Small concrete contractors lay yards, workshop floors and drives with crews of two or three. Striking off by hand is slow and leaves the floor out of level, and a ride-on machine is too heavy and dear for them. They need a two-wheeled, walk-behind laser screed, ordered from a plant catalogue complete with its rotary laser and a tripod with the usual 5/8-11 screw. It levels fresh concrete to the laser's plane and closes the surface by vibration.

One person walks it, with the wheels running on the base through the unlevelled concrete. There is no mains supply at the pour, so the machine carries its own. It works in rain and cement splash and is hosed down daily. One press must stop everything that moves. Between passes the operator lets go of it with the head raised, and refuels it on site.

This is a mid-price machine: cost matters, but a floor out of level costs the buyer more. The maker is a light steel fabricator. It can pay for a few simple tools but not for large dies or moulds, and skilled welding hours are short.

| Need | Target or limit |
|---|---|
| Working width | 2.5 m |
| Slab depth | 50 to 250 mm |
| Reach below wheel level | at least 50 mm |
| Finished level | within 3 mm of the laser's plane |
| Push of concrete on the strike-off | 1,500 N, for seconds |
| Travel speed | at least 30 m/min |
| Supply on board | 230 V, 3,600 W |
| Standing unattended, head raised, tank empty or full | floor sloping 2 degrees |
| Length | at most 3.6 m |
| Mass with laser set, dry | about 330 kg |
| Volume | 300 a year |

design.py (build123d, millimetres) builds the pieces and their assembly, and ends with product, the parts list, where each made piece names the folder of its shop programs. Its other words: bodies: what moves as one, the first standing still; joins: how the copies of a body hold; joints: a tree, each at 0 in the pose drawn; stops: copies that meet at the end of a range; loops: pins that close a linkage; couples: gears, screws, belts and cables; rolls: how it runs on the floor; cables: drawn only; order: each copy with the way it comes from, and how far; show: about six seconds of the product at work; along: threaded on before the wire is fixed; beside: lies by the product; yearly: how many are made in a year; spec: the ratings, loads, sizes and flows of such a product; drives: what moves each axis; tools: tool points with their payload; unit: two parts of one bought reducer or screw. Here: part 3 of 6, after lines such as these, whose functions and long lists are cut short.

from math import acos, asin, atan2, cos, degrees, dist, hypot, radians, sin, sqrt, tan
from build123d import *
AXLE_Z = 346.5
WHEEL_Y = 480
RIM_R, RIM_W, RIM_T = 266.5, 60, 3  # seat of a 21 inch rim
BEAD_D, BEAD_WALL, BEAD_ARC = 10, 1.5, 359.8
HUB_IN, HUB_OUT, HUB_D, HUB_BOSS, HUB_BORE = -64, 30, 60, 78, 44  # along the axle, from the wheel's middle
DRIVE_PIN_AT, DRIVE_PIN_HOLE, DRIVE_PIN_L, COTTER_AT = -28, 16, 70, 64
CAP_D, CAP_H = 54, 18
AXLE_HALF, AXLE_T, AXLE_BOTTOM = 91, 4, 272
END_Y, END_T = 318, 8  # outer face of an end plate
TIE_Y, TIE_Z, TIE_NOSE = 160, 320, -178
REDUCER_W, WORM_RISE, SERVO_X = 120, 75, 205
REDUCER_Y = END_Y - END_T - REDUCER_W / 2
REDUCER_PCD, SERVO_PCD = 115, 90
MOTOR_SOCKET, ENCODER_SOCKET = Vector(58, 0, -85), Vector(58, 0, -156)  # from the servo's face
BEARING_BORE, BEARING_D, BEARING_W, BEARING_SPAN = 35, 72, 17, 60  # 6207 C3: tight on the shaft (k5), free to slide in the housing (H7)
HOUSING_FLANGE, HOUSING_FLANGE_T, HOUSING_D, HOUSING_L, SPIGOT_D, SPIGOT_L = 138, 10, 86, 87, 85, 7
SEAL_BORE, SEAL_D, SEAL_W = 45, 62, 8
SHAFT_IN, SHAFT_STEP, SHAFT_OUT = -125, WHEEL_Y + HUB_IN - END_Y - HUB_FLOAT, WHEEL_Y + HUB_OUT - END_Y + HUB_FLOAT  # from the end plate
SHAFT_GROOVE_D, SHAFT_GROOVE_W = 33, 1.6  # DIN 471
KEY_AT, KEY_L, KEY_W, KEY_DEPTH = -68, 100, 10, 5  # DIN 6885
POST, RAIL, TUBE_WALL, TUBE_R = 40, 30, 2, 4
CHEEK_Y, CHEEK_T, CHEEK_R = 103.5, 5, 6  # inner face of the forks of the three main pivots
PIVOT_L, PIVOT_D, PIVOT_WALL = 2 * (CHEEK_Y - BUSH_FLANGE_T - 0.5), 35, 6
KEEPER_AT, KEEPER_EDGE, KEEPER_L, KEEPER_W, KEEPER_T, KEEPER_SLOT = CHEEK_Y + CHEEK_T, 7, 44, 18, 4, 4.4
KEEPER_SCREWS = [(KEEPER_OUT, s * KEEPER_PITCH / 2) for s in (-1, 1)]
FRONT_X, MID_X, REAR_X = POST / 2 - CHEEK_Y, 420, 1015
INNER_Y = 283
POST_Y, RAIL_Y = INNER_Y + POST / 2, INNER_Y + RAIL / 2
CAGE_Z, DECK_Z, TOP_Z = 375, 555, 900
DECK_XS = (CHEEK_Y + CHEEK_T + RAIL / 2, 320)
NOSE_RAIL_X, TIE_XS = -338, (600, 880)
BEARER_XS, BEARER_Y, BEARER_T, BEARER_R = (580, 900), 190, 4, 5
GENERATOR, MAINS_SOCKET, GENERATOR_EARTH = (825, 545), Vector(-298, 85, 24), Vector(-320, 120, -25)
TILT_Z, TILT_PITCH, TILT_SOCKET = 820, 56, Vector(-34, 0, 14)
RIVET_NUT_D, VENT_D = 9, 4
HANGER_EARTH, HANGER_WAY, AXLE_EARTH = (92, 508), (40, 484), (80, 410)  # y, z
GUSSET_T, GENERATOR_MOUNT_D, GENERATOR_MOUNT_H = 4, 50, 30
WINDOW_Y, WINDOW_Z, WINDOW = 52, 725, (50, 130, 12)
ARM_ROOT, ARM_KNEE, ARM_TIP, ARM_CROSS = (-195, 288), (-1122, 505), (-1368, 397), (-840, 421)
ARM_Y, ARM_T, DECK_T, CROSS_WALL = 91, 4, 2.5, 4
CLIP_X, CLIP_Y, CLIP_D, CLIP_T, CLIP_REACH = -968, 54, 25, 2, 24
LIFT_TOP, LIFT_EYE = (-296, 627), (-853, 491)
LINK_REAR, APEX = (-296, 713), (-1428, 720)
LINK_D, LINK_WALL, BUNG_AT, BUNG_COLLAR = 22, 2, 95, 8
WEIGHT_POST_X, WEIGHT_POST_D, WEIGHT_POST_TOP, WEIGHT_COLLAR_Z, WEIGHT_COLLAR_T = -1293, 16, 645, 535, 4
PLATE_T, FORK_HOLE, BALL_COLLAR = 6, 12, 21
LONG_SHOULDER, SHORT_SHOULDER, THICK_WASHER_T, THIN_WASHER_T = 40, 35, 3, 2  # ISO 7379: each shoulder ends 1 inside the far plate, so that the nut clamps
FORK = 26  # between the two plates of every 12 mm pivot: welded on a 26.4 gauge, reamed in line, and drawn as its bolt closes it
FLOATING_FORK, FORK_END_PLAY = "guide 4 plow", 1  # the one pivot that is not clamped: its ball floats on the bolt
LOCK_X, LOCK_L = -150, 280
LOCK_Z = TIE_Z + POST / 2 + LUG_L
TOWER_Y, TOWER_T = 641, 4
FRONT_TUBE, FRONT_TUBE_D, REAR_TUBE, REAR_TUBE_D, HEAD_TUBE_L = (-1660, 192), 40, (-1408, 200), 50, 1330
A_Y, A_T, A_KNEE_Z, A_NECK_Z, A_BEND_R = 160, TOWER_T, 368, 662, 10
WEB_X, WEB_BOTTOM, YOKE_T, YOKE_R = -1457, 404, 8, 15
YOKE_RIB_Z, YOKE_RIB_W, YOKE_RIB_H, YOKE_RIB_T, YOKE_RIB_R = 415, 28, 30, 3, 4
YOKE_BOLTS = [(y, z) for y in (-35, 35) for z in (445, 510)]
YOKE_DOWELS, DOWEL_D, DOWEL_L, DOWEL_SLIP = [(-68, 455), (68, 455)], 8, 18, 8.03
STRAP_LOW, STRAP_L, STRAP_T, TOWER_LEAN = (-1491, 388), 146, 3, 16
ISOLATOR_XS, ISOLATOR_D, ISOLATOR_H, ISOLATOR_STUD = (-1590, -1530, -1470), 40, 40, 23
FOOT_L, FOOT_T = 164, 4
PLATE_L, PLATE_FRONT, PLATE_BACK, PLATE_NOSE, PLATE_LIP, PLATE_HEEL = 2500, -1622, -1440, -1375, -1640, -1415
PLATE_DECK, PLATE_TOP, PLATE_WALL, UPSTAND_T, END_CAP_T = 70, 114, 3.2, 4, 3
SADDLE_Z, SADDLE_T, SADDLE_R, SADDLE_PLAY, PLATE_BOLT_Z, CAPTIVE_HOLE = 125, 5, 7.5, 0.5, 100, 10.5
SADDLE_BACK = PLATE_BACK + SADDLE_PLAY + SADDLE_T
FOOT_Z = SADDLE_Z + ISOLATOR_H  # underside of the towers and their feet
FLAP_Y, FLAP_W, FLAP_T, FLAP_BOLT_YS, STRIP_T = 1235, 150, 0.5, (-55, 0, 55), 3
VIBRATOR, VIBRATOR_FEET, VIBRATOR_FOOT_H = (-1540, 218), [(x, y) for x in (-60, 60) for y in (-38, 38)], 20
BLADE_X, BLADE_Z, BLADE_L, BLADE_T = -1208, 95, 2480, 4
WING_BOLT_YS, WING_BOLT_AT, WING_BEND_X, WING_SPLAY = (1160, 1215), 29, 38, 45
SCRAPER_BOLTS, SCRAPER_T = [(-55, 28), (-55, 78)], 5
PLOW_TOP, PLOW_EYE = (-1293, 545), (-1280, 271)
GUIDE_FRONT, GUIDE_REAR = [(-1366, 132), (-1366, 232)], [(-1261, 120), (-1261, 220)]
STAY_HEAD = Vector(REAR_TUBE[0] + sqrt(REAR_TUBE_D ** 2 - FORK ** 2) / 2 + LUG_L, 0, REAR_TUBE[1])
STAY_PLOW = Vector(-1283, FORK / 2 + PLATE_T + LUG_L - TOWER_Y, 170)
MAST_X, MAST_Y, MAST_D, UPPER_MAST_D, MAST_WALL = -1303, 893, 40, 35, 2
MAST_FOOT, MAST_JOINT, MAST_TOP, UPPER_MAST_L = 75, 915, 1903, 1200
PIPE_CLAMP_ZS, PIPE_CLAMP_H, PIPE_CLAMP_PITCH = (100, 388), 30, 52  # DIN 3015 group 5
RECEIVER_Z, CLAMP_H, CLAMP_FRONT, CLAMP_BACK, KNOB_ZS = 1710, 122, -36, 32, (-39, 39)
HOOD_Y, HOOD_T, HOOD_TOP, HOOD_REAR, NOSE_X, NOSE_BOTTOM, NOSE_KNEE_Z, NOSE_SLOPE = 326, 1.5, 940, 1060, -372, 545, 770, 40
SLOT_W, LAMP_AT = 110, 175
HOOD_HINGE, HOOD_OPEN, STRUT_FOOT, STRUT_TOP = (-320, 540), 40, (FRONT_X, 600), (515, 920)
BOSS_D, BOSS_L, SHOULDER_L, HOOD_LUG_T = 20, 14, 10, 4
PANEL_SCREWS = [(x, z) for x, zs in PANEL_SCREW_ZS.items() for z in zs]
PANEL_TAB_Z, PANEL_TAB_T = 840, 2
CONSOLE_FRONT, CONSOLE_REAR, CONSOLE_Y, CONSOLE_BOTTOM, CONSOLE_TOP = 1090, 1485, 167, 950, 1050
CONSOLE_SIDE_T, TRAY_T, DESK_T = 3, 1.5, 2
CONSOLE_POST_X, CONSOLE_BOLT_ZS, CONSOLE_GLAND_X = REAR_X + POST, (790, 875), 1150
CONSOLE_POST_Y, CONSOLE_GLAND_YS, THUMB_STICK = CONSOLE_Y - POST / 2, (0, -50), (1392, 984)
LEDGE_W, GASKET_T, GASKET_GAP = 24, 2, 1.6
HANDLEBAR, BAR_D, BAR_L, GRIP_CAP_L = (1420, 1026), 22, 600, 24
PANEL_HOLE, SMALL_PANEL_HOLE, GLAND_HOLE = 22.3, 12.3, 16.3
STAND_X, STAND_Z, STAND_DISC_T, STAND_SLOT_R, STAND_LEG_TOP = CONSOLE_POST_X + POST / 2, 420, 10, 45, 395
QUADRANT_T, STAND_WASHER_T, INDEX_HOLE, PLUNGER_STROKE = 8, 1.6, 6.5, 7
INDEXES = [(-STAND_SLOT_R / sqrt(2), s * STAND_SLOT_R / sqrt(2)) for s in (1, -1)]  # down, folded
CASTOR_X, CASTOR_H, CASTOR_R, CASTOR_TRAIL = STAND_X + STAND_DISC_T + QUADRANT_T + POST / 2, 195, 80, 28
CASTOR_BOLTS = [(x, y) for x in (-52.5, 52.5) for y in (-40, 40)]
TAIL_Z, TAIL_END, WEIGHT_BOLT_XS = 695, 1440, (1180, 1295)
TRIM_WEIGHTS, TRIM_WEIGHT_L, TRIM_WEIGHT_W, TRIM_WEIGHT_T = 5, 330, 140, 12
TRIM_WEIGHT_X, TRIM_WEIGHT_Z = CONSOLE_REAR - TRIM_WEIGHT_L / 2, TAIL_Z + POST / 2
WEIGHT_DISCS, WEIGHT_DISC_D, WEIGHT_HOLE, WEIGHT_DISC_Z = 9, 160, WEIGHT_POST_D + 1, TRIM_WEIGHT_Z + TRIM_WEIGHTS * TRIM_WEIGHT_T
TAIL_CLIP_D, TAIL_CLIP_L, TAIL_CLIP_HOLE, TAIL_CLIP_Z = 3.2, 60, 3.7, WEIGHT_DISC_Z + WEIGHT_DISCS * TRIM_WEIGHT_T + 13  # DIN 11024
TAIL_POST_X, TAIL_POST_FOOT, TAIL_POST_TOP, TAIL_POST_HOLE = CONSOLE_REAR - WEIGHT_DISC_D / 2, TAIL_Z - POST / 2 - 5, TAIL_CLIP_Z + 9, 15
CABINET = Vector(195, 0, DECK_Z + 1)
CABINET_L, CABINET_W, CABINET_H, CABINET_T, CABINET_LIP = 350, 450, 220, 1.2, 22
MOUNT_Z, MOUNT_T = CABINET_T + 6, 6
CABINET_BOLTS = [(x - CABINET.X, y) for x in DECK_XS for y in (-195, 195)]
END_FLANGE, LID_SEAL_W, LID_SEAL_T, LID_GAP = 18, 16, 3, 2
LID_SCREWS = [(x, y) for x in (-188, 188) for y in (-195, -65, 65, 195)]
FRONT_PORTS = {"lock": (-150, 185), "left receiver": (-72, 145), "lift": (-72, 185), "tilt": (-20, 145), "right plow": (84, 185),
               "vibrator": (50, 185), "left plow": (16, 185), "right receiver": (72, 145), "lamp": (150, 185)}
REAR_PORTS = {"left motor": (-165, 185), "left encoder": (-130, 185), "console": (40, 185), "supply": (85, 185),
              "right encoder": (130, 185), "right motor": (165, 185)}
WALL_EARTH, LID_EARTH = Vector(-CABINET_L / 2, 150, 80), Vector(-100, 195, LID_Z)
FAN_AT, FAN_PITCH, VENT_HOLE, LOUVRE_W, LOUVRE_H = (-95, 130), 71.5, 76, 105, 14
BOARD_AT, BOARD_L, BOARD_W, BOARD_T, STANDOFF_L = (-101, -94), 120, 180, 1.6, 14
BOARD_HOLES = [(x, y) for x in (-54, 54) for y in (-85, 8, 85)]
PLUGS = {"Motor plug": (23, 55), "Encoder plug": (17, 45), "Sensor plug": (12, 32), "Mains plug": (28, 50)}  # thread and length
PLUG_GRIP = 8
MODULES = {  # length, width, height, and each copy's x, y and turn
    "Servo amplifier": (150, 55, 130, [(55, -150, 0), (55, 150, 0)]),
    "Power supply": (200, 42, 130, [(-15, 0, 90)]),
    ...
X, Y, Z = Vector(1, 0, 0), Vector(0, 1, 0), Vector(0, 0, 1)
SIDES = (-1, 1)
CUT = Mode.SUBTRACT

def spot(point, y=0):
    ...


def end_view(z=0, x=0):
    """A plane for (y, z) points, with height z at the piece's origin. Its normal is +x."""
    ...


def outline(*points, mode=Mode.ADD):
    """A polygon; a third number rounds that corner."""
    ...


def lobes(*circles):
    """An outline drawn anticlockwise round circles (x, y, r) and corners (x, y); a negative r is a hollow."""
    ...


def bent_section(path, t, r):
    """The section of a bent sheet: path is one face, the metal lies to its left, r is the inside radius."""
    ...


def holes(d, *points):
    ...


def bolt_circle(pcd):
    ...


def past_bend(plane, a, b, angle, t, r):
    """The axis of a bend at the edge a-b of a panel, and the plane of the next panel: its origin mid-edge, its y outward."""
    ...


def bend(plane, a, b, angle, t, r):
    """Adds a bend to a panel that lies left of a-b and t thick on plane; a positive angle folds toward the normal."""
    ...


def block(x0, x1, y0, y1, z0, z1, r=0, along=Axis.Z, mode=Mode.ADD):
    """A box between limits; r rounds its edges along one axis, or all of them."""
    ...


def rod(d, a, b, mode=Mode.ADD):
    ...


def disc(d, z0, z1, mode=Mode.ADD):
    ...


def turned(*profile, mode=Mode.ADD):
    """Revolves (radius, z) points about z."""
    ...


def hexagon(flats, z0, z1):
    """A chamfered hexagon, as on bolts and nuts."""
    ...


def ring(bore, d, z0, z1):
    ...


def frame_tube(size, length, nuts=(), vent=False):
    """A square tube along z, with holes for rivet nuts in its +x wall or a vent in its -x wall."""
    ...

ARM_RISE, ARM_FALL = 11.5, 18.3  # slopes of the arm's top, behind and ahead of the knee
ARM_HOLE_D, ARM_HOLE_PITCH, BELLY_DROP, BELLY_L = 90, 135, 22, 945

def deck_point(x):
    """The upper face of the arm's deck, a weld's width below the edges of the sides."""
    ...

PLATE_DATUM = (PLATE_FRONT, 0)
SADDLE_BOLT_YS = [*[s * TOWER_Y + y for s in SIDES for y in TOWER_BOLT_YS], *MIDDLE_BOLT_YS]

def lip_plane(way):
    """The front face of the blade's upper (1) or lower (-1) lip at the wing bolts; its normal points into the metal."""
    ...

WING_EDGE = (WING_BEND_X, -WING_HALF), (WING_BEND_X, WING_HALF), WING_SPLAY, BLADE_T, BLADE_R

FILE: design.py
def make_stand_plate():
    with BuildPart() as part:
        with BuildSketch(end_view(STAND_Z)):
            half = [(CONSOLE_Y - 10, CAGE_Z, 5), (CONSOLE_Y - 10, STAND_Z + 25, 5), (30, STAND_Z + 68, 20)]
            outline(*half, *[(-y, z, r) for y, z, r in half[::-1]])
            holes(8, (0, STAND_Z), (0, STAND_Z + STAND_SLOT_R))
            holes(INDEX_HOLE, *[(y, STAND_Z + z) for y, z in INDEXES])
        extrude(amount=STAND_DISC_T)
    return part.part


def make_stand_quadrant():
    with BuildPart() as part:
        with BuildSketch(end_view()):
            lobes((0, 0, 64), (-18, -90, 10), (18, -90, 10))
            holes(10.3, (0, 0))
            holes(10, INDEXES[0])
            SlotArc(Edge.make_circle(STAND_SLOT_R, start_angle=0, end_angle=90), 10.4, mode=CUT)
        extrude(amount=QUADRANT_T)
    return part.part


def make_plunger_body():
    with BuildPart() as part:
        hexagon(12, 0, 18)
        disc(10, -QUADRANT_T, 0)
        disc(6.05, -QUADRANT_T, 18, CUT)
        disc(8.1, 4, 6 + PLUNGER_STROKE, CUT)
    return part.part


def make_plunger_pin():
    tip = -QUADRANT_T - PLUNGER_STROKE
    with BuildPart() as part:
        turned((0, tip), (2.4, tip), (3, tip + 1), (3, 4), (4, 4), (4, 6), (3, 6), (3, 18.5), (6, 18.5), (6, 27), (11, 30), (11, 36, 3), (0, 36))
    return part.part


def make_stand_leg():
    return frame_tube(POST, STAND_LEG_TOP - CASTOR_H - CHEEK_T)


def make_stand_foot():
    with BuildPart() as part:
        with BuildSketch():
            RectangleRounded(135, 110, 10)
            holes(9, (0, 0), *CASTOR_BOLTS)  # 105 x 80 castor plate
        extrude(amount=CHEEK_T)
    return part.part


def make_castor_plate():
    with BuildPart() as part:
        with BuildSketch():
            RectangleRounded(135, 110, 10)
            holes(9, *CASTOR_BOLTS)
        extrude(amount=-4)
        turned((0, -4), (36, -4), (36, -12), (8, -12), (8, -20.2), (14, -20.2), (14, -24), (0, -24))
    return part.part


def make_castor_fork():
    axle = (CASTOR_TRAIL, CASTOR_R - CASTOR_H)
    with BuildPart() as part:
        add(ring(16.1, 82, -20.1, -12.1))
        with BuildSketch(Plane.XZ.offset(24), Plane.XZ.offset(-27)):
            lobes((-30, -18), (*axle, 16), (45, -45), (30, -18))
        extrude(amount=3)
        rod(12, spot(axle, -33), spot(axle, 33))
    return part.part


def make_castor_wheel():
    with BuildPart() as part:
        half = [(6.05, 23.8), (18, 23.8), (20, 8), (56, 8), (60, 20), (CASTOR_R, 20, 10)]
        turned(*half, *[(p[0], -p[1], *p[2:]) for p in half[::-1]])
    return part.part


# ---------------------------------------------------------------- Cabinet
def make_cabinet():
    x, lip = CABINET_L / 2, CABINET_L / 2 + CABINET_LIP
    under = CABINET_H - CABINET_T
    with BuildPart() as part:
        with BuildSketch(Plane.XZ):
            bent_section([(-lip, under), (-x, under), (-x, 0), (x, 0), (x, under), (lip, under)], CABINET_T, 1.5)
        extrude(amount=CABINET_W / 2, both=True)
        for way, ports in ((-1, FRONT_PORTS), (1, REAR_PORTS)):
            for y, z in ports.values():
                rod(GLAND_HOLE, (0, y, z), (way * x, y, z), CUT)
        rod(4.5, WALL_EARTH, WALL_EARTH + X * CABINET_T, CUT)
        for u, v in CABINET_BOLTS:
            rod(6.6, (u, v, 0), (u, v, CABINET_T), CUT)
        for u, v in LID_SCREWS:
            rod(6.4, (u, v, under), (u, v, CABINET_H), CUT)
    return part.part


FAN_SCREWS = [(FAN_AT[0] + u * FAN_PITCH / 2, FAN_AT[1] + v * FAN_PITCH / 2) for u in SIDES for v in SIDES]


def make_cabinet_end():
    """The fan blows in through the filter on one end, and the air leaves by the other's. The flange carries the lid's seal."""
    x, ear, top, wall = CABINET_L / 2 + 3, CABINET_L / 2 + CABINET_LIP, CABINET_H - CABINET_T - 1.5, Plane.XZ
    with BuildPart() as part:
        with BuildSketch(wall):
            half = [(x, 0, 2), (x, top - 30), (ear, top - 10), (ear, top)]
            outline(*half, *[(-p[0], *p[1:]) for p in half[::-1]])
            holes(VENT_HOLE, FAN_AT)
            holes(4.5, *FAN_SCREWS)
        extrude(amount=CABINET_T)
        with BuildSketch(bend(wall, (ear, top), (-ear, top), 90, CABINET_T, 1.5)):
            Rectangle(2 * ear, END_FLANGE - CABINET_T - 1.5, align=(Align.CENTER, Align.MIN))
        extrude(amount=CABINET_T)
    return part.part


def make_lid_seal():
    """Foam, squeezed by a third."""
    length, width = CABINET_L + 2 * CABINET_LIP, CABINET_W + 2 * END_FLANGE
    with BuildPart() as part:
        with BuildSketch():
            Rectangle(length, width)
            Rectangle(length - 2 * LID_SEAL_W, width - 2 * LID_SEAL_W, mode=CUT)
            holes(5, *LID_SCREWS)
        extrude(amount=-LID_SEAL_T)
    return part.part


def make_vent_louvre():
    """Its slats shed water toward -y. The fan drives 20 m3/h through both mats: the cabinet's 130 W warm it by 20 K."""
    with BuildPart() as part:
        with BuildSketch():
            RectangleRounded(LOUVRE_W, LOUVRE_W, 6)
            Circle(VENT_HOLE / 2 + 4, mode=CUT)
            with GridLocations(FAN_PITCH, FAN_PITCH, 2, 2):
                Circle(2.25, mode=CUT)
        extrude(amount=LOUVRE_H)
        with BuildPart(mode=Mode.PRIVATE) as slats:
            with BuildSketch(Plane.YZ):
                with GridLocations(10, 0, 8, 1):
                    outline((4, 5), (6, 5), (-4, LOUVRE_H), (-6, LOUVRE_H))
            extrude(amount=LOUVRE_W / 2, both=True)
            disc(VENT_HOLE + 10, 0, LOUVRE_H, Mode.INTERSECT)
        add(slats.part)
    return part.part


def make_vent_mat():
    with BuildPart() as part:
        disc(VENT_HOLE + 8, 0, 5)
    return part.part


def make_cabinet_lid():
    y = CABINET_W / 2 + END_FLANGE + 2
    with BuildPart() as part:
        with BuildSketch(Plane.YZ):
            bent_section([(-y, -14), (-y, 0), (y, 0), (y, -14)], CABINET_T, 1.5)
        extrude(amount=CABINET_L / 2 + CABINET_LIP, both=True)
        for u, v in LID_SCREWS:
            rod(5.5, (u, v, 0), (u, v, CABINET_T), CUT)
        rod(4.5, (LID_EARTH.X, LID_EARTH.Y, 0), (LID_EARTH.X, LID_EARTH.Y, CABINET_T), CUT)
    return part.part


MODULE_SCREWS = [(x + s * (length / 2 + 6) * cos(radians(turn)), y + s * (length / 2 + 6) * sin(radians(turn)))
                 for length, _, _, copies in MODULES.values() for x, y, turn in copies for s in SIDES]
STANDOFFS = [(BOARD_AT[0] + x, BOARD_AT[1] + y) for x, y in BOARD_HOLES]
EARTH_STUD = (20, 197)


def make_mounting_plate():
    with BuildPart() as part:
        with BuildSketch():
            RectangleRounded(CABINET_L - 26, CABINET_W - 30, 6)
            holes(6.6, *CABINET_BOLTS)
            holes(4, EARTH_STUD, *MODULE_SCREWS)
            holes(4.2, *STANDOFFS)
        extrude(amount=MOUNT_T)
    return part.part


def module(length, width, height, *_):
    """A piece of switchgear on two feet, with a row of terminals along each upper edge."""
    x, y = length / 2, width / 2
    with BuildPart() as part:
        block(-x, x, -y, y, 0, height, 2)
        block(-x - 11, x + 11, -10, 10, 0, 2, 3)
        for s in SIDES:
            rod(4.5, (s * (x + 6), 0, 0), (s * (x + 6), 0, 2), CUT)
            block(-x, x, s * y, s * (y - 9), height - 12, height, mode=CUT)
        with BuildSketch(Plane.XY.offset(height - 12)):
            with GridLocations(10, width - 9, int(length / 10) - 1, 2):
                Rectangle(6, 5)
        extrude(amount=-4, mode=CUT)
    return part.part


def make_relay_board():
    with BuildPart() as part:
        with BuildSketch():
            Rectangle(BOARD_L, BOARD_W)
            holes(3.2, *BOARD_HOLES)
        extrude(amount=BOARD_T)
    return part.part


def make_fan():
    with BuildPart() as part:
        with BuildSketch():
            RectangleRounded(80, 80, 4)
            Circle(38, mode=CUT)
            Circle(16)
            with PolarLocations(26, 7):
                Rectangle(27, 2, rotation=15)
            with GridLocations(FAN_PITCH, FAN_PITCH, 2, 2):
                Circle(2, mode=CUT)
        extrude(amount=25)
    return part.part


def make_tilt_sensor():
    with BuildPart() as part:
        block(-22, 22, -22, 22, 0, 26, 4)
        block(-12, 12, -34, 34, 0, 2, 4)
        rod(PLUGS["Sensor plug"][0], TILT_SOCKET + X * 14, TILT_SOCKET)
        for s in SIDES:
            rod(4.5, (0, s * TILT_PITCH / 2, 0), (0, s * TILT_PITCH / 2, 2), CUT)
    return part.part


# ---------------------------------------------------------------- Generator: its crankshaft is the y axis
GENERATOR_FOOT = CAGE_Z + RAIL + GENERATOR_MOUNT_H - GENERATOR[1]
GENERATOR_FEET = [(x - GENERATOR[0], s * BEARER_Y) for x in BEARER_XS for s in SIDES]


def make_generator_cradle():
    with BuildPart() as part:
        with BuildSketch(Plane((-75, 0, GENERATOR_FOOT + 14)), mode=Mode.PRIVATE) as loop:
            RectangleRounded(460, 510, 60)
        path = loop.sketch.wire()
        with BuildSketch(Plane(path @ 0, z_dir=path % 0)):
            Circle(11)
        sweep(path=path)
        for x in BEARER_XS:
            block(x - GENERATOR[0] - 26, x - GENERATOR[0] + 26, -250, 250, GENERATOR_FOOT, GENERATOR_FOOT + 12)
            for s in SIDES:
                rod(16, (x - GENERATOR[0], s * 222, GENERATOR_FOOT + 6), (x - GENERATOR[0], s * 222, 205))  # tank stays
        for x, y in GENERATOR_FEET:
            rod(10, (x, y, GENERATOR_FOOT), (x, y, GENERATOR_FOOT + 12), CUT)
    return part.part

def make_generator_engine():
    bed, lean = GENERATOR_FOOT + 12, Vector(-cos(radians(25)), 0, sin(radians(25)))
    with BuildPart() as part:
        block(-85, 90, -160, -20, bed + 4, 90, 35, Axis.Y)  # crankcase
        block(-265, 95, -150, -30, bed, bed + 10)
        rod(186, (0, -205, 0), (0, -160, 0))  # fan cowl
        barrel = Plane(Y * -90, Y, lean)
        with BuildSketch(barrel.offset(60)):
            RectangleRounded(84, 84, 20)
        extrude(amount=190)
        with BuildSketch(*[barrel.offset(d) for d in range(115, 215, 12)]):
            RectangleRounded(116, 116, 16)
        extrude(amount=4)
        block(-270, -140, -205, -125, 60, 190, 14, None)  # air cleaner
    return part.part


def make_generator_alternator():
    with BuildPart() as part:
        rod(170, (0, -20, 0), (0, 170, 0))
        rod(130, (0, 170, 0), (0, 205, 0))
        block(-320, -60, 40, 150, -70, 10, 6, Axis.X)  # outlet box
        rod(PLUGS["Mains plug"][0], MAINS_SOCKET - Z * 14, MAINS_SOCKET)
        rod(4, GENERATOR_EARTH, GENERATOR_EARTH + X * 10, CUT)
        block(-220, -40, 0, 200, 60, 170, 30, Axis.Y)  # silencer
        rod(24, (-90, 190, 95), (-90, 275, 95))  # tail pipe, toward the opening in the right side
    return part.part


def make_generator_starter():
    with BuildPart() as part:
        turned((0, 0), (62, 0), (62, 28), (77, 30), (75, 58, 12), (0, 60))
        with BuildSketch(Plane.XY.offset(55)):
            with PolarLocations(46, 14):
                SlotOverall(26, 7)
        extrude(amount=6, mode=CUT)
        for s in SIDES:
            rod(10, (s * 24, 0, 58), (s * 24, 0, 62))  # screw heads
        rod(14, (60, 25, 42), (92, 38, 42))
        rod(16, (104, 8, 42), (80, 68, 42))  # pull handle
    return part.part


def make_generator_tank():
    with BuildPart() as part:
        block(-290, 110, -235, 235, 205, 300, 12, None)
        rod(70, (-90, 0, 300), (-90, 0, 325))
    return part.part


# ---------------------------------------------------------------- Rotary laser and tripod
TRIPOD, TRIPOD_TURN = Vector(-1105, 1700, 0), 181
TRIPOD_HINGE_R, TRIPOD_HINGE_Z, TRIPOD_FOOT_R, LASER_Z = 52, 1140, 400, 1425
LEG_L = hypot(TRIPOD_FOOT_R - TRIPOD_HINGE_R, TRIPOD_HINGE_Z)
LEG_SHOE, LEG_CLAMP, LEG_TOP = 150, 490, LEG_L - 45
COLUMN_FOOT, COLUMN_LOCK = -520, Vector(0, 44, 68)


def make_tripod_head():
    with BuildPart() as part:
        turned((22.5, 16), (72, 16), (72, 34, 4), (38, 40), (34, 106, 4), (22.5, 106))
        with PolarLocations(TRIPOD_HINGE_R, 3):
            block(-14, 14, -18, 18, -12, 18, 8, Axis.Y)
        rod(20, COLUMN_LOCK - Y * 14, COLUMN_LOCK)
    return part.part


def make_tripod_knob():
    """Locks the column."""
    with BuildPart() as part:
        turned((0, 0), (7, 0), (8, 6), (17, 8, 2), (17, 20, 5), (0, 20))
    return part.part


def make_tripod_leg():
    """Along z from the foot's point: a sliding lower leg between two rails."""
    with BuildPart() as part:
        block(-10, 10, -19, 19, LEG_SHOE, 880, 4)
        for s in SIDES:
            block(-12, 12, s * 18, s * 36, LEG_CLAMP, LEG_TOP, 5)
        for z in (15, 55):
            rod(9, (-11.5, 0, LEG_SHOE + z), (11.5, 0, LEG_SHOE + z))  # rivets
    return part.part


def make_tripod_hinge():
    with BuildPart() as part:
        block(-14, 14, -39, 39, 0, 55, 8, Axis.Y)
        block(-14, 14, -18, 18, 22, 55, mode=CUT)
    return part.part


def make_tripod_clamp():
    with BuildPart() as part:
        block(-18, 18, -42, 42, -32, 0, 6)
        block(-5, 5, 40, 78, -22, -10, 3)  # lever
        block(-10, 10, -19, 19, -32, 0, 4, mode=CUT)
    return part.part


def make_tripod_shoe():
    with BuildPart() as part:
        turned((0, 0), (4, 16), (10, 20), (22, 100), (22, LEG_SHOE), (0, LEG_SHOE))
        with BuildSketch(Plane.XZ):
            outline((5, 40), (60, LEG_SHOE - 22), (75, LEG_SHOE - 20), (75, LEG_SHOE - 12), (5, LEG_SHOE))  # tread
        extrude(amount=6, both=True)
    return part.part


def make_tripod_strap():
    """Buckles the legs together for carrying; it hangs from a leg's clamp."""
    with BuildPart() as part:
        block(-9, 9, -35, -33, -170, -32)
        block(-13, 13, -38, -30, -195, -165, 3, Axis.Y)
    return part.part


def make_tripod_column():
    with BuildPart() as part:
        turned((0, COLUMN_FOOT), (22.5, COLUMN_FOOT), (22.5, 112), (24.5, 112), (24.5, 150, 2), (18, 150), (18, 200), (0, 200))
        for z in (168, 186):
            rod(7, (0, 0, z), (-11, -16, z))  # screw heads
    return part.part


def make_column_cap():
    with BuildPart() as part:
        turned((0, 0), (23.5, 0), (23.5, -8, 3), (0, -8))
    return part.part


def make_tripod_platform():
    with BuildPart() as part:
        turned((0, -85), (28, -85, 4), (30, -50), (40, -48), (40, -28), (60, -22), (60, 0), (0, 0))
        with Locations(Rot(0, 0, 25)):
            block(-62, 0, -16, 16, -72, -20, 6, Axis.Y)  # lug for the measuring tape
    return part.part


def make_laser_body():
    with BuildPart() as part:
        for z, size in ((8, 132), (60, 140), (150, 122)):
            with BuildSketch(Plane.XY.offset(z)):
                RectangleRounded(size, size, 24)
        loft()
        fillet(part.edges().group_by(Axis.Z)[-1], 8)
        rod(30, (0, -60, 42), (0, -73, 42))  # battery knob
        for x in (-14, 0, 14):
            block(x - 2, x + 2, -75, -63, 80, 125, mode=CUT)
        for s in SIDES:
            block(s * 18, s * 46, -75, -67, 40, 43, mode=CUT)  # seam of the battery door
    return part.part


def make_laser_guard():
    """Base, corner bumpers, carrying handle and the cage over the rotating head."""
    with BuildPart() as part:
        block(-66, 66, -66, 66, 0, 8, 20)
        for turn in range(45, 360, 90):
            with BuildSketch(Plane.XZ.rotated((0, 0, turn))):
                outline((60, 4), (88, 4), (95, 60, 100), (81, 156, 10), (30, 156), (30, 140), (60, 140))
            extrude(amount=9, both=True)
            post = X.rotate(Axis.Z, turn) * 40
            rod(7, post + Z * 152, post + Z * 188)
        block(-36, 36, -36, 36, 186, 194, 10)
        disc(30, 148, 186)
        with BuildSketch(Plane.XZ):
            outline((60, 4), (124, 10, 16), (112, 146, 20), (55, 146), (55, 132), (99, 132, 10), (108, 24, 8), (60, 24))
        extrude(amount=13, both=True)
        add(make_laser_body(), mode=CUT)
    return part.part


# ---------------------------------------------------------------- Standard parts
PITCH = {3: 0.5, 4: 0.7, 5: 0.8, 6: 1, 8: 1.25, 10: 1.5, 12: 1.75}
FLATS = {4: 7, 6: 10, 8: 13, 10: 16}
SHOULDER_SCREWS = {10: (16, 7, 5, 8, 13), 12: (18, 9, 6, 10, 16)}  # head, its height, key, thread, its length
FORK_NUT_H = 12


def shank(d, length, top=0):
    turned((0, top), (d / 2, top), (d / 2, 0.1 * d - length), (0.4 * d, -length), (0, -length))


def hex_socket(flats, top, depth):
    with BuildSketch(Plane.XY.offset(top)) as socket:
        RegularPolygon(flats / 2, 6, major_radius=False)
    extrude(socket.sketch, -depth, mode=CUT)


def hex_bolt(d, length):
    with BuildPart() as part:
        hexagon(FLATS[d], 0, {6: 4, 8: 5.3, 10: 6.4}[d])
        shank(d, length)
    return part.part


def cap_screw(d, length):
    head, key = {3: (5.5, 2.5), 4: (7, 3), 5: (8.5, 4), 6: (10, 5), 8: (13, 6)}[d]
    with BuildPart() as part:
        turned((0, 0), (head / 2, 0), (head / 2, 0.9 * d), (head / 2 - 0.1 * d, d), (0, d))
        shank(d, length)
        hex_socket(key, d, 0.55 * d)
    return part.part


def button_screw(d, length):
    head, key = {5: (9.5, 3), 6: (10.5, 4)}[d]
    with BuildPart() as part:
        turned((0, 0), (head / 2, 0), (head / 2, 0.5), (0.4 * head, 0.36 * d, 2), (0.42 * d, 0.55 * d), (0, 0.55 * d))
        shank(d, length)
        hex_socket(key, 0.55 * d, 0.35 * d)
    return part.part


def make_hub_screw():
    with BuildPart() as part:
        turned((0, 0), (13.44, 0), (6, -7.44), (0, -7.44))
        shank(12, 35)
        hex_socket(8, 0, 5)
    return part.part


def shoulder_screw(d, length):
    """ISO 7379: the shoulder is ground to f9."""
    head, height, key, thread, tail = SHOULDER_SCREWS[d]
    with BuildPart() as part:
        turned((0, height), (head / 2 - 0.7, height), (head / 2, height - 0.7), (head / 2, 0), (d / 2 - 0.02, 0), (d / 2 - 0.02, -length), (0, -length))
        shank(thread, length + tail)
        hex_socket(key, height, 4)
    return part.part


def flange_head(d, height):
    flats, flange, edge = {8: (13, 18, 1.2), 10: (15, 22, 1.5)}[d]
    hexagon(flats, 0, height)
    turned((0, 0), (flange / 2, 0), (flange / 2, edge), (0.45 * flats, 2 * edge), (0, 2 * edge))


def flange_bolt(d, length):
    """DIN 6921."""
    with BuildPart() as part:
        flange_head(d, {8: 8.1, 10: 9.2}[d])
        shank(d, length)
    return part.part


def make_fork_nut():
    """DIN 6926."""
    with BuildPart() as part:
        flange_head(10, 9)
        turned((0, 9), (7, 9), (6.3, FORK_NUT_H), (0, FORK_NUT_H))
        disc(10, 0, FORK_NUT_H, CUT)
    return part.part


def make_yoke_dowel():
    with BuildPart() as part:
        disc(DOWEL_D + 0.01, 0, DOWEL_L)  # m6
        chamfer(part.edges().filter_by(GeomType.CIRCLE), 0.8)
    return part.part


def lock_nut(d):
    height, crown = {4: (3.2, 5), 6: (5.2, 7), 8: (6.8, 9.2), 10: (8.4, 11.4)}[d]
    with BuildPart() as part:
        hexagon(FLATS[d], 0, height)
        turned((0, height), (0.47 * FLATS[d], height), (0.4 * FLATS[d], crown), (0, crown))
        disc(d, 0, crown, CUT)
    return part.part


def thin_nut(d, flats, height):
    with BuildPart() as part:
        hexagon(flats, 0, height)
        disc(d, 0, height, CUT)
    return part.part


def make_rivet_nut():
    with BuildPart() as part:
        turned((3, 1), (6.5, 1), (6.5, 0), (RIVET_NUT_D / 2, 0), (RIVET_NUT_D / 2, -13), (4, -14), (3, -14))
    return part.part


def make_clinch_nut():
    with BuildPart() as part:
        turned((2.5, 2), (4.35, 2), (4.35, 0), (3.2, 0), (3.2, -0.9), (2.5, -0.9))
    return part.part


def make_captive_nut():
    with BuildPart() as part:
        turned((4, 5.5), (6.35, 5.5), (6.35, 0), (CAPTIVE_HOLE / 2, 0), (CAPTIVE_HOLE / 2, -2.2), (4, -2.2))
    return part.part


def round_plug(d, length):
    """A keyed plug with a coupling nut; it stands on its socket's face."""
    r = d / 2
    with BuildPart() as part:
        turned((0, 0), (r, 0), (r, -PLUG_GRIP), (r + 1.5, -PLUG_GRIP), (r + 2, 0.5 - PLUG_GRIP), (r + 2, 6), (r, 7), (r, length - 12), (0.65 * r, length), (0, length))
    return part.part


def make_window_grommet():
    w, h, r = WINDOW
    with BuildPart() as part:
        for outer, inner, t, mode in ((2, -2, CHEEK_T + 4, Mode.ADD), (4, 0, CHEEK_T, CUT)):
            with BuildSketch(Plane.YZ):
                RectangleRounded(w + 2 * outer, h + 2 * outer, r + outer)
                RectangleRounded(w + 2 * inner, h + 2 * inner, r + inner, mode=CUT)
            extrude(amount=t / 2, both=True, mode=mode)
    return part.part


def make_slot_trim():
    with BuildPart() as part:
        block(-2.5, 2.5, -3, 5, 0, 165)
        block(-HOOD_T / 2, HOOD_T / 2, 0, 5, 0, 165, mode=CUT)
    return part.part


def make_cable_clip():
    with BuildPart() as part:
        middle = Z * (CLIP_D / 2 + CLIP_T)
        rod(CLIP_D + 2 * CLIP_T - 0.2, middle - X * 7.5, middle + X * 7.5)
        block(-7.5, 7.5, -CLIP_REACH - 8, 0, 0, CLIP_T)
        rod(CLIP_D, middle - X * 7.5, middle + X * 7.5, CUT)
        rod(6.6, (0, -CLIP_REACH, 0), (0, -CLIP_REACH, CLIP_T), CUT)
    return part.part


def make_cable_tie():
    """Round a rail and the console's cable."""
    c = RAIL / 2 - TUBE_R
    with BuildPart() as part:
        for t, mode in ((1.2, Mode.ADD), (0, CUT)):
            with BuildSketch(Plane.YZ):
                lobes(*[(u * c, v * c, TUBE_R + t) for u, v in ((-1, -1), (1, -1), (1, 1), (-1, 1))], (-RAIL / 2 - 5, 0, 5 + t))
            extrude(amount=2.4, both=True, mode=mode)
    return part.part


def make_gland():
    with BuildPart() as part:
        hexagon(19, 0, 3.5)
        turned((0, -8), (8, -8), (8, 0), (7.6, 0), (7.6, 5.5), (10.6, 5.5), (10.6, 19), (7.6, 25), (0, 25))
        disc(10, -8, 25, CUT)
    return part.part


# ---------------------------------------------------------------- Where every copy lies; the left (-y) side comes first
def at(point, z=Z, x=None):
    return Location(Plane(Vector(point), x or (X if abs(z.X) < 0.9 else Z).project_to_plane(Plane((0, 0, 0), z_dir=z)), z))


def toward(a, b, pin):
    """At a, with z pointing to b and y along the pin."""
    way = (b - a).normalized()
    return at(a, way, pin.cross(way))


def nuts_on(bolts, grip):
    return [bolt * Pos(0, 0, -grip) * Rot(180, 0, 0) for bolt in bolts]


def within(frames, *places):
    return [frame * place for frame in frames for place in places]


def up(z):
    return Pos(0, 0, z)


AXLE = Vector(0, 0, AXLE_Z)
FORK_YS = [s * (FORK + PLATE_T) / 2 for s in SIDES]
MAIN_PIVOTS = [at(AXLE, -X), at(spot(ARM_ROOT), Y), at(spot(ARM_TIP), Y, Z)]
MAIN_PINS = [*MAIN_PIVOTS[:2], MAIN_PIVOTS[2] * up(YOKE_T - CHEEK_T)]
CARTRIDGES = [at(AXLE + Y * s * END_Y, Y * s, Z) for s in SIDES]
WHEELS = [at(AXLE + Y * s * WHEEL_Y, Y * s, Z) for s in SIDES]
DRIVE_PINS = within(WHEELS, at((HUB_D / 2, 0, DRIVE_PIN_AT), X, Z))
REDUCERS = [Pos(AXLE + Y * s * REDUCER_Y) for s in SIDES]
SERVOS = [at((SERVO_X, s * REDUCER_Y, AXLE_Z + WORM_RISE), -X, Y * -s) for s in SIDES]
ROTORS = [at(servo.position, -X, Z) for servo in SERVOS]
LOCK_FOOT, LOCK_TOP = Vector(LOCK_X, -TIE_Y, LOCK_Z), Vector(LOCK_X, -TIE_Y, LOCK_Z + LOCK_L)
LINK_ENDS = [toward(spot(LINK_REAR), spot(APEX), Y), toward(spot(APEX), spot(LINK_REAR), Y)]
GUIDES = [(spot(a, s * TOWER_Y), spot(b, s * TOWER_Y)) for s in SIDES for a, b in zip(GUIDE_FRONT, GUIDE_REAR)]
GUIDE_LINKS = [at(a, Y, b - a) for a, b in GUIDES]
STAY = toward(STAY_HEAD, STAY_PLOW, Z) * at((0, 0, 0), Y, Z)
RAMS = {"lift": (spot(LIFT_TOP), spot(LIFT_EYE), Y), "lock": (LOCK_TOP, LOCK_FOOT, X),
        "left plow": (spot(PLOW_TOP, -TOWER_Y), spot(PLOW_EYE, -TOWER_Y), Y), "right plow": (spot(PLOW_TOP, TOWER_Y), spot(PLOW_EYE, TOWER_Y), Y)}
CASES = {name: toward(*ram) for name, ram in RAMS.items()}
RODS = {name: CASES[name] * up((b - a).length) for name, (a, b, _) in RAMS.items()}
HANDS = ("left", "right")
FORKS = {  # each 12 mm pivot: its middle, the side of the bolt's head, and the body of its fork
    "link rear": (spot(LINK_REAR), -Y, "chassis"), "link front": (spot(APEX), -Y, "head"),
    "lift top": (spot(LIFT_TOP), -Y, "chassis"), "lift eye": (spot(LIFT_EYE), -Y, "arm"),
    "lock top": (LOCK_TOP, -X, "chassis"), "lock eye": (LOCK_FOOT, -X, "axle"),
    **{f"{hand} plow {end}": (spot(point, s * TOWER_Y), Y * s, body) for hand, s in zip(HANDS, SIDES) for end, point, body in (("top", PLOW_TOP, "head"), ("eye", PLOW_EYE, "plow"))},
    **{f"guide {k} {body}": (point, Y * (point.Y / TOWER_Y), body) for k, ends in enumerate(GUIDES, 1) for point, body in zip(ends, ("head", "plow"))},
    "stay head": (STAY_HEAD, Z, "head"), "stay plow": (STAY_PLOW, Z, "plow"),
}


def balls(*starts):
    return [at(point, way) for name, (point, way, _) in FORKS.items() if name.startswith(starts) and name != FLOATING_FORK]


CABLE_CLIP = Pos(spot(deck_point(CLIP_X), CLIP_Y)) * Rot(0, ARM_RISE, 0)
BLADE = Pos(BLADE_X, 0, BLADE_Z)
LIPS = [(s, BLADE * Location(lip_plane(way))) for s in SIDES for way in SIDES]
WINGS = [at((BLADE_X, s * BLADE_L / 2, BLADE_Z), Y * s, X) for s in SIDES]
SCRAPERS = [wing * Location(past_bend(Plane.XY, *WING_EDGE)[1]) * Pos(s * SCRAPER_BOLTS[0][0], 0, 0) for wing, s in zip(WINGS, SIDES)]
MASTS = [Pos(MAST_X, s * MAST_Y, 0) for s in SIDES]
PIPE_CLAMPS = [at((MAST_X, s * MAST_Y, z), Y * s, X) for s in SIDES for z in PIPE_CLAMP_ZS]
COLLARS = [at((MAST_X, s * MAST_Y, MAST_JOINT), Z, Y * -s) for s in SIDES]
RECEIVERS = within(MASTS, Pos(CLAMP_BACK, 0, RECEIVER_Z))
BOSSES = [*[at(spot(HOOD_HINGE, s * INNER_Y), Y * -s) for s in SIDES], at(spot(STRUT_FOOT, INNER_Y), -Y), at(spot(STRUT_TOP, INNER_Y), -Y)]
STRUT = [spot(point, INNER_Y - BOSS_L - SHOULDER_L / 2) for point in (STRUT_FOOT, STRUT_TOP)]
LAMP = Vector(NOSE_X, 0, NOSE_KNEE_Z) + X.rotate(Axis.Y, -NOSE_SLOPE) * LAMP_AT
STAND_PIVOT = Vector(STAND_X + STAND_DISC_T, 0, STAND_Z)
PLUNGER = STAND_PIVOT + (QUADRANT_T, *INDEXES[0])
CASTOR_AXLE = Vector(CASTOR_X + CASTOR_TRAIL, 0, CASTOR_R)
MOUNT = CABINET + Z * (MOUNT_Z + MOUNT_T)
PORTS = {name: at(CABINET + (way * CABINET_L / 2, y, z), X * way) for way, ports in ((-1, FRONT_PORTS), (1, REAR_PORTS)) for name, (y, z) in ports.items()}
GLANDS = [*PORTS.values(), *[at((CONSOLE_GLAND_X, y, CONSOLE_BOTTOM), -Z) for y in CONSOLE_GLAND_YS]]
CABINET_ENDS = [at(CABINET + Y * s * CABINET_W / 2, Z, X * -s) for s in SIDES]
VENTS = within(CABINET_ENDS, at(spot(FAN_AT, -CABINET_T), -Y))
VENT_SCREWS = within(VENTS, *[Pos(u * FAN_PITCH / 2, v * FAN_PITCH / 2, LOUVRE_H) for u in SIDES for v in SIDES])
BAR_ENDS = [at(spot(HANDLEBAR, s * BAR_L / 2), Y * s) for s in SIDES]
STICK = at(spot(THUMB_STICK, CONSOLE_Y + CONSOLE_SIDE_T), Y)
EARTHS = {"plate": Pos(MOUNT + (*EARTH_STUD, 0)), "wall": at(CABINET + WALL_EARTH + X * CABINET_T, X), "outside": at(CABINET + WALL_EARTH, -X), "lid": at(CABINET + LID_EARTH, -Z),
          "chassis": at((CHEEK_Y, *HANGER_EARTH), -X), "axle": at((AXLE_HALF, *AXLE_EARTH), -X),
          "generator": at(spot(GENERATOR) + GENERATOR_EARTH, -X)}  # each on a spot left bare of paint
TILT_SENSOR = at((-CHEEK_Y, 0, TILT_Z), X, Z)
LEGS = [Pos(TRIPOD) * Rot(0, 0, TRIPOD_TURN + 120 * k) * toward(X * TRIPOD_FOOT_R, Vector(TRIPOD_HINGE_R, 0, TRIPOD_HINGE_Z), Y) for k in range(3)]
TRIPOD_HEAD = Pos(TRIPOD + Z * TRIPOD_HINGE_Z) * Rot(0, 0, TRIPOD_TURN)
LASER = Pos(TRIPOD + Z * LASER_Z) * Rot(0, 0, -55)
DESK_Z = CONSOLE_TOP + GASKET_GAP + DESK_T

THIN_FORKS = [name for name, (_, _, body) in FORKS.items() if body == "head" and name != "stay head"]
THICK_FORKS = [name for name in FORKS if name not in THIN_FORKS]
THIN_WASHER_FORKS = [*THIN_FORKS, FLOATING_FORK]  # at the floating ball the long shoulder so spans the whole fork, and the nut seats on its end
THICK_WASHER_FORKS = [name for name in FORKS if name not in THIN_WASHER_FORKS]
FORK_GRIPS = {name: FORK + 2 * (TOWER_T if name in THIN_FORKS else PLATE_T) for name in FORKS}
FORK_FACES = {name: at(point + way * FORK_GRIPS[name] / 2, way) for name, (point, way, _) in FORKS.items()}
WEB_BOLTS = [at((WEB_X - YOKE_T, y, z), -X) for y, z in YOKE_BOLTS]
FRONT_SADDLE_BOLTS, REAR_SADDLE_BOLTS = [[at((x, y, PLATE_BOLT_Z), way) for y in SADDLE_BOLT_YS] for x, way in ((PLATE_FRONT - SADDLE_T, -X), (SADDLE_BACK, X))]
FLAP_BOLTS = [at((PLATE_FRONT - FLAP_T - STRIP_T, s * (FLAP_Y + y), PLATE_BOLT_Z), -X) for y in FLAP_BOLT_YS for s in SIDES]
VIBRATOR_BOLTS = [Pos(VIBRATOR[0] + x, y, SADDLE_Z + VIBRATOR_FOOT_H) for x, y in VIBRATOR_FEET]
WING_BOLTS = [lip * at((s * y, 0, 0), -Z) for s, lip in LIPS for y in WING_BOLT_YS]
STRIP_BOLTS = within(SCRAPERS, *[at((0, v, -SCRAPER_T - STRIP_T), -Z) for _, v in SCRAPER_BOLTS])
FOOT_BOLTS = [Pos(CASTOR_X + x, y, CASTOR_H + CHEEK_T) for x, y in CASTOR_BOLTS]
ISOLATORS = [at((x, s * TOWER_Y, FOOT_Z), -Z) for s in SIDES for x in ISOLATOR_XS]
GENERATOR_MOUNTS = [Pos(x, s * BEARER_Y, CAGE_Z + RAIL) for x in BEARER_XS for s in SIDES]
WEIGHT_BOLTS = [Pos(x, 0, WEIGHT_DISC_Z) for x in WEIGHT_BOLT_XS]
CONSOLE_BOLTS = [at((CONSOLE_POST_X, s * (CONSOLE_Y + CONSOLE_SIDE_T), z), Y * s) for s in SIDES for z in CONSOLE_BOLT_ZS]
PANEL_NUTS = [at(spot(point, s * (INNER_Y + POST)), Y * s) for s in SIDES for point in PANEL_SCREWS]
TAB_NUTS = [at((MID_X - s * POST / 2, s * POST_Y, PANEL_TAB_Z), X * -s, Y * s) for s in SIDES]


def on_desk(*points, z=DESK_Z, way=Z):
    return [at((x, y, z), way) for x, y in points]


def switchgear(name):
    return [Pos(MOUNT + (x, y, 0)) * Rot(0, 0, turn) for x, y, turn in MODULES[name][3]]


PLACES = {
    "Front post": [at((FRONT_X, s * POST_Y, DECK_Z - POST), Z, Y * s) for s in SIDES],
    "Middle post": [at((MID_X, s * POST_Y, CAGE_Z), Z, Y * s) for s in SIDES],
    "Rear post": [at((REAR_X, s * POST_Y, CAGE_Z), Z, Y * s) for s in SIDES],
    "Front rail": [at((FRONT_X + POST / 2, s * RAIL_Y, z - RAIL / 2), X, Z) for s in SIDES for z in (DECK_Z, TOP_Z)],
    "Rear rail": [at((MID_X + POST / 2, s * RAIL_Y, z - RAIL / 2), X, Z) for s in SIDES for z in (CAGE_Z + RAIL, TOP_Z)],
    "Nose rail": [at((NOSE_RAIL_X, s * RAIL_Y, DECK_Z - RAIL / 2), X, Z) for s in SIDES],
    "Front cross tube": [at((FRONT_X, -INNER_Y, z - POST / 2), Y, Z) for z in (DECK_Z, TOP_Z)],
    "Cross tube": [at((x + (POST - RAIL) / 2, -INNER_Y, z - RAIL / 2), Y, Z) for x, z in ((MID_X, CAGE_Z + RAIL), (REAR_X, CAGE_Z + RAIL), (REAR_X, TOP_Z))],
    "Deck tube": [at((x, -INNER_Y, DECK_Z - RAIL / 2), Y, Z) for x in DECK_XS],
    "Console post": [Pos(CONSOLE_POST_X, s * CONSOLE_POST_Y, CAGE_Z) for s in SIDES],
    "Tail cross tube": [at((CONSOLE_POST_X, POST / 2 - CONSOLE_POST_Y, TAIL_Z), Y, Z)],
    "Tail tube": [at((STAND_X, 0, TAIL_Z), X, Z)],
    "Tail post": [Pos(TAIL_POST_X, 0, TAIL_POST_FOOT)],
    "Front bracket": [Pos(-CHEEK_Y, 0, AXLE_Z)],
    "Axle hanger": [Pos(CHEEK_Y, 0, AXLE_Z)],
    "Hanger gusset": [Pos(CHEEK_Y + CHEEK_T, 0, DECK_Z - RAIL)],
    "Horn": [Pos(spot(LINK_REAR, y)) for y in FORK_YS],
    "Horn tie": [at((LOCK_X, 0.2 - CHEEK_Y, LOCK_TOP.Z), Y, Z)],
    "Lug": within([at(LOCK_TOP, X, -Y), at(LOCK_FOOT, X, Z), at(STAY_HEAD, Z, X)], *map(up, FORK_YS)),
    "Crush sleeve": within(CONSOLE_BOLTS, up(-CONSOLE_SIDE_T - POST)) + [Pos(x, 0, TAIL_Z - POST / 2) for x in WEIGHT_BOLT_XS],
    "Trim weight": [Pos(TRIM_WEIGHT_X, 0, TRIM_WEIGHT_Z + k * TRIM_WEIGHT_T) for k in range(TRIM_WEIGHTS)],
    "Weight bolt": WEIGHT_BOLTS,
    "Weight nut": nuts_on(WEIGHT_BOLTS, POST + TRIM_WEIGHTS * TRIM_WEIGHT_T),
    "Weight disc": [Pos(TAIL_POST_X, 0, WEIGHT_DISC_Z + k * TRIM_WEIGHT_T) for k in range(WEIGHT_DISCS)],
    "Tail clip": [at((TAIL_POST_X, 0, TAIL_CLIP_Z), Z, Y)],
    "Generator bearer": [Pos(x, 0, CAGE_Z + RAIL) for x in BEARER_XS],
    "Pivot boss": BOSSES,
    "Stand plate": [Pos(STAND_X, 0, STAND_Z)],
    "Pivot tube": MAIN_PIVOTS,
    "Pivot pin": MAIN_PINS,
    "Pivot bush": within(MAIN_PIVOTS, *[at(Z * s * PIVOT_L / 2, Z * s) for s in SIDES]),
    "Pin keeper": within(MAIN_PINS, up(KEEPER_AT)),
    "Keeper screw": within(MAIN_PINS, *[Pos(x, y, KEEPER_AT + KEEPER_T) for x, y in KEEPER_SCREWS]),
    "Axle front plate": [Pos(-AXLE_HALF - AXLE_T, 0, AXLE_Z)],
    "Axle rear plate": [Pos(AXLE_HALF, 0, AXLE_Z)],
    "Axle end plate": CARTRIDGES,
    "Lock tie": [at((TIE_NOSE, -TIE_Y, TIE_Z), X, Z)],
    "Axle tie": [at((-PIVOT_L / 2, TIE_Y, TIE_Z), X, Z)],
    "Bearing housing": CARTRIDGES,
    "Wheel shaft": CARTRIDGES,
    "Shaft key": within(CARTRIDGES, at((BEARING_BORE / 2 - KEY_DEPTH, 0, KEY_AT), X, Z)),
    "Bearing inner": within(CARTRIDGES, up(0), up(BEARING_SPAN)),
    "Bearing outer": within(CARTRIDGES, up(0), up(BEARING_SPAN)),
    "Housing circlip": within(CARTRIDGES, up(-2.55)),
    "Bearing spacer": CARTRIDGES,
    "Outer spacer": CARTRIDGES,
    "Shaft circlip": within(CARTRIDGES, up(0.05 - SHAFT_GROOVE_W)),
    "Shaft seal": within(CARTRIDGES, up(HOUSING_L - SEAL_W - 0.5)),
    "Reducer case": REDUCERS,
    "Worm wheel": REDUCERS,
    "Worm": within(REDUCERS, up(WORM_RISE)),
    "Sun gear": ROTORS,
    "Reducer screw": within(CARTRIDGES, *[Pos(u, v, HOUSING_FLANGE_T) for u, v in bolt_circle(REDUCER_PCD)]),
    "Servo stator": SERVOS,
    "Servo brake": SERVOS,
    "Servo encoder": SERVOS,
    "Motor plug": within(SERVOS, at(MOTOR_SOCKET, X)),
    "Encoder plug": within(SERVOS, at(ENCODER_SOCKET, X)),
    "Servo rotor": ROTORS,
    "Servo screw": within(SERVOS, *[at((u, v, -8), -Z) for u, v in bolt_circle(SERVO_PCD)]),
    "Wheel disc": WHEELS,
    "Rim": WHEELS,
    "Rim bead": within(WHEELS, *[up(s * (RIM_W - BEAD_D) / 2) for s in SIDES]),
    "Wheel hub": WHEELS,
    "Hub cap": within(CARTRIDGES, up(SHAFT_OUT)),
    "Hub bush": within(WHEELS, at(Z * HUB_IN, -Z), up(HUB_OUT)),
    "Hub screw": within(CARTRIDGES, up(SHAFT_OUT + CAP_H - 0.16)),
    "Drive pin": DRIVE_PINS,
    "Cotter ring": DRIVE_PINS,
    "Tyre": WHEELS,
    "Arm side": [Pos(spot(ARM_ROOT, s * (ARM_Y + ARM_T / 2))) for s in SIDES],
    "Arm front deck": [Pos(spot(ARM_KNEE))],
    "Arm rear deck": [Pos(spot(deck_point(-520))) * Rot(0, ARM_RISE, 0)],
    "Arm belly": [Pos(spot(ARM_ROOT)) * Rot(0, ARM_RISE, 0) * up(-BELLY_DROP)],
    "Arm cross tube": [at(spot(ARM_CROSS), Y, Z)],
    "Arm lug": [Pos(spot(LIFT_EYE, y)) for y in FORK_YS],
    "Weight post": [Pos(spot(deck_point(WEIGHT_POST_X)))],

    "Weight collar": [Pos(WEIGHT_POST_X, 0, WEIGHT_COLLAR_Z)],
    "Link tube": [LINK_ENDS[0] * up(BUNG_AT + BUNG_COLLAR)],
    "Rear bung": [LINK_ENDS[0] * up(BUNG_AT)],
    "Rear jam nut": [LINK_ENDS[0] * at(Z * BUNG_AT, -Z)],
    "Rear rod end": [LINK_ENDS[0]],
    "Rear rod end ball": balls("link rear"),
    "Front bung": [LINK_ENDS[1] * up(BUNG_AT)],
    "Front jam nut": [LINK_ENDS[1] * at(Z * BUNG_AT, -Z)],
    "Front rod end": [LINK_ENDS[1]],
    "Front rod end ball": balls("link front"),
    "Lift actuator": [CASES["lift"]],
    "Lift rod": [RODS["lift"]],
    "Lift eye ball": balls("lift"),
    "Lock actuator": [CASES["lock"]],
    "Lock rod": [RODS["lock"]],
    "Lock eye ball": balls("lock"),
    "Plow actuator": [CASES[f"{hand} plow"] for hand in HANDS],
    "Plow rod": [RODS[f"{hand} plow"] for hand in HANDS],
    "Plow eye ball": balls("left plow", "right plow"),
    "Fork bolt": [FORK_FACES[name] * up(THIN_WASHER_T if name in THIN_WASHER_FORKS else THICK_WASHER_T) for name in THICK_FORKS],
    "Fork washer": [FORK_FACES[name] for name in THICK_WASHER_FORKS],
    "Short fork bolt": [FORK_FACES[name] * up(THIN_WASHER_T) for name in THIN_FORKS],
    "Thin fork washer": [FORK_FACES[name] for name in THIN_WASHER_FORKS],
    "Fork nut": [nut for name, face in FORK_FACES.items() for nut in nuts_on([face], FORK_GRIPS[name])],
    "Tower plate": [Pos(spot(REAR_TUBE, s * TOWER_Y + u * (FORK + TOWER_T) / 2)) for s in SIDES for u in SIDES],
    "Tower strap": [Pos(spot(STRAP_LOW, s * TOWER_Y)) * Rot(0, TOWER_LEAN, 0) for s in SIDES],
    "Tower foot": [Pos(ISOLATOR_XS[1], s * TOWER_Y, FOOT_Z) for s in SIDES],
    "Front tube": [at(spot(FRONT_TUBE), Y)],
    "Rear tube": [at(spot(REAR_TUBE), Y)],
    "Front tube plug": [at(spot(FRONT_TUBE, s * HEAD_TUBE_L / 2), Y * s) for s in SIDES],
    "Rear tube plug": [at(spot(REAR_TUBE, s * HEAD_TUBE_L / 2), Y * s) for s in SIDES],
    "Left A side": [Pos(spot(REAR_TUBE, -A_Y))],
    "Right A side": [Pos(spot(REAR_TUBE, A_Y))],
    "A web": [Pos(WEB_X, 0, ARM_TIP[1])],
    "Head yoke": [Pos(WEB_X, 0, ARM_TIP[1])],
    "Yoke rib": [Pos(WEB_X + YOKE_T, 0, YOKE_RIB_Z)],
    "Yoke dowel": [at((WEB_X - YOKE_T, y, z), X) for y, z in YOKE_DOWELS],
    "Yoke bolt": WEB_BOLTS,
    "Yoke nut": nuts_on(WEB_BOLTS, 2 * YOKE_T),
    "Vibrating plate": [Pos(spot(PLATE_DATUM))],
    "Plate end cap": [Pos(spot(PLATE_DATUM, s * (PLATE_L + END_CAP_T) / 2)) for s in SIDES],
    "Tower saddle": [Pos(PLATE_FRONT, s * TOWER_Y, SADDLE_Z) for s in SIDES],
    "Vibrator saddle": [Pos(PLATE_FRONT, 0, SADDLE_Z)],
    "Saddle bolt": FRONT_SADDLE_BOLTS + REAR_SADDLE_BOLTS,
    "Saddle nut": nuts_on(FRONT_SADDLE_BOLTS, SADDLE_T + UPSTAND_T) + nuts_on(REAR_SADDLE_BOLTS, SADDLE_T + SADDLE_PLAY + UPSTAND_T),
    "Isolator": ISOLATORS,
    "Isolator nut": within(ISOLATORS, up(ISOLATOR_H + SADDLE_T)),
    "Isolator bolt": nuts_on(ISOLATORS, FOOT_T),
    "Generator mount": GENERATOR_MOUNTS,
    "Generator bolt": nuts_on(GENERATOR_MOUNTS, BEARER_T),
    "Flap": [Pos(PLATE_FRONT, s * FLAP_Y, PLATE_BOLT_Z) for s in SIDES],
    "Flap strip": [Pos(PLATE_FRONT - FLAP_T, s * FLAP_Y, PLATE_BOLT_Z) for s in SIDES],
    "Flap bolt": FLAP_BOLTS,
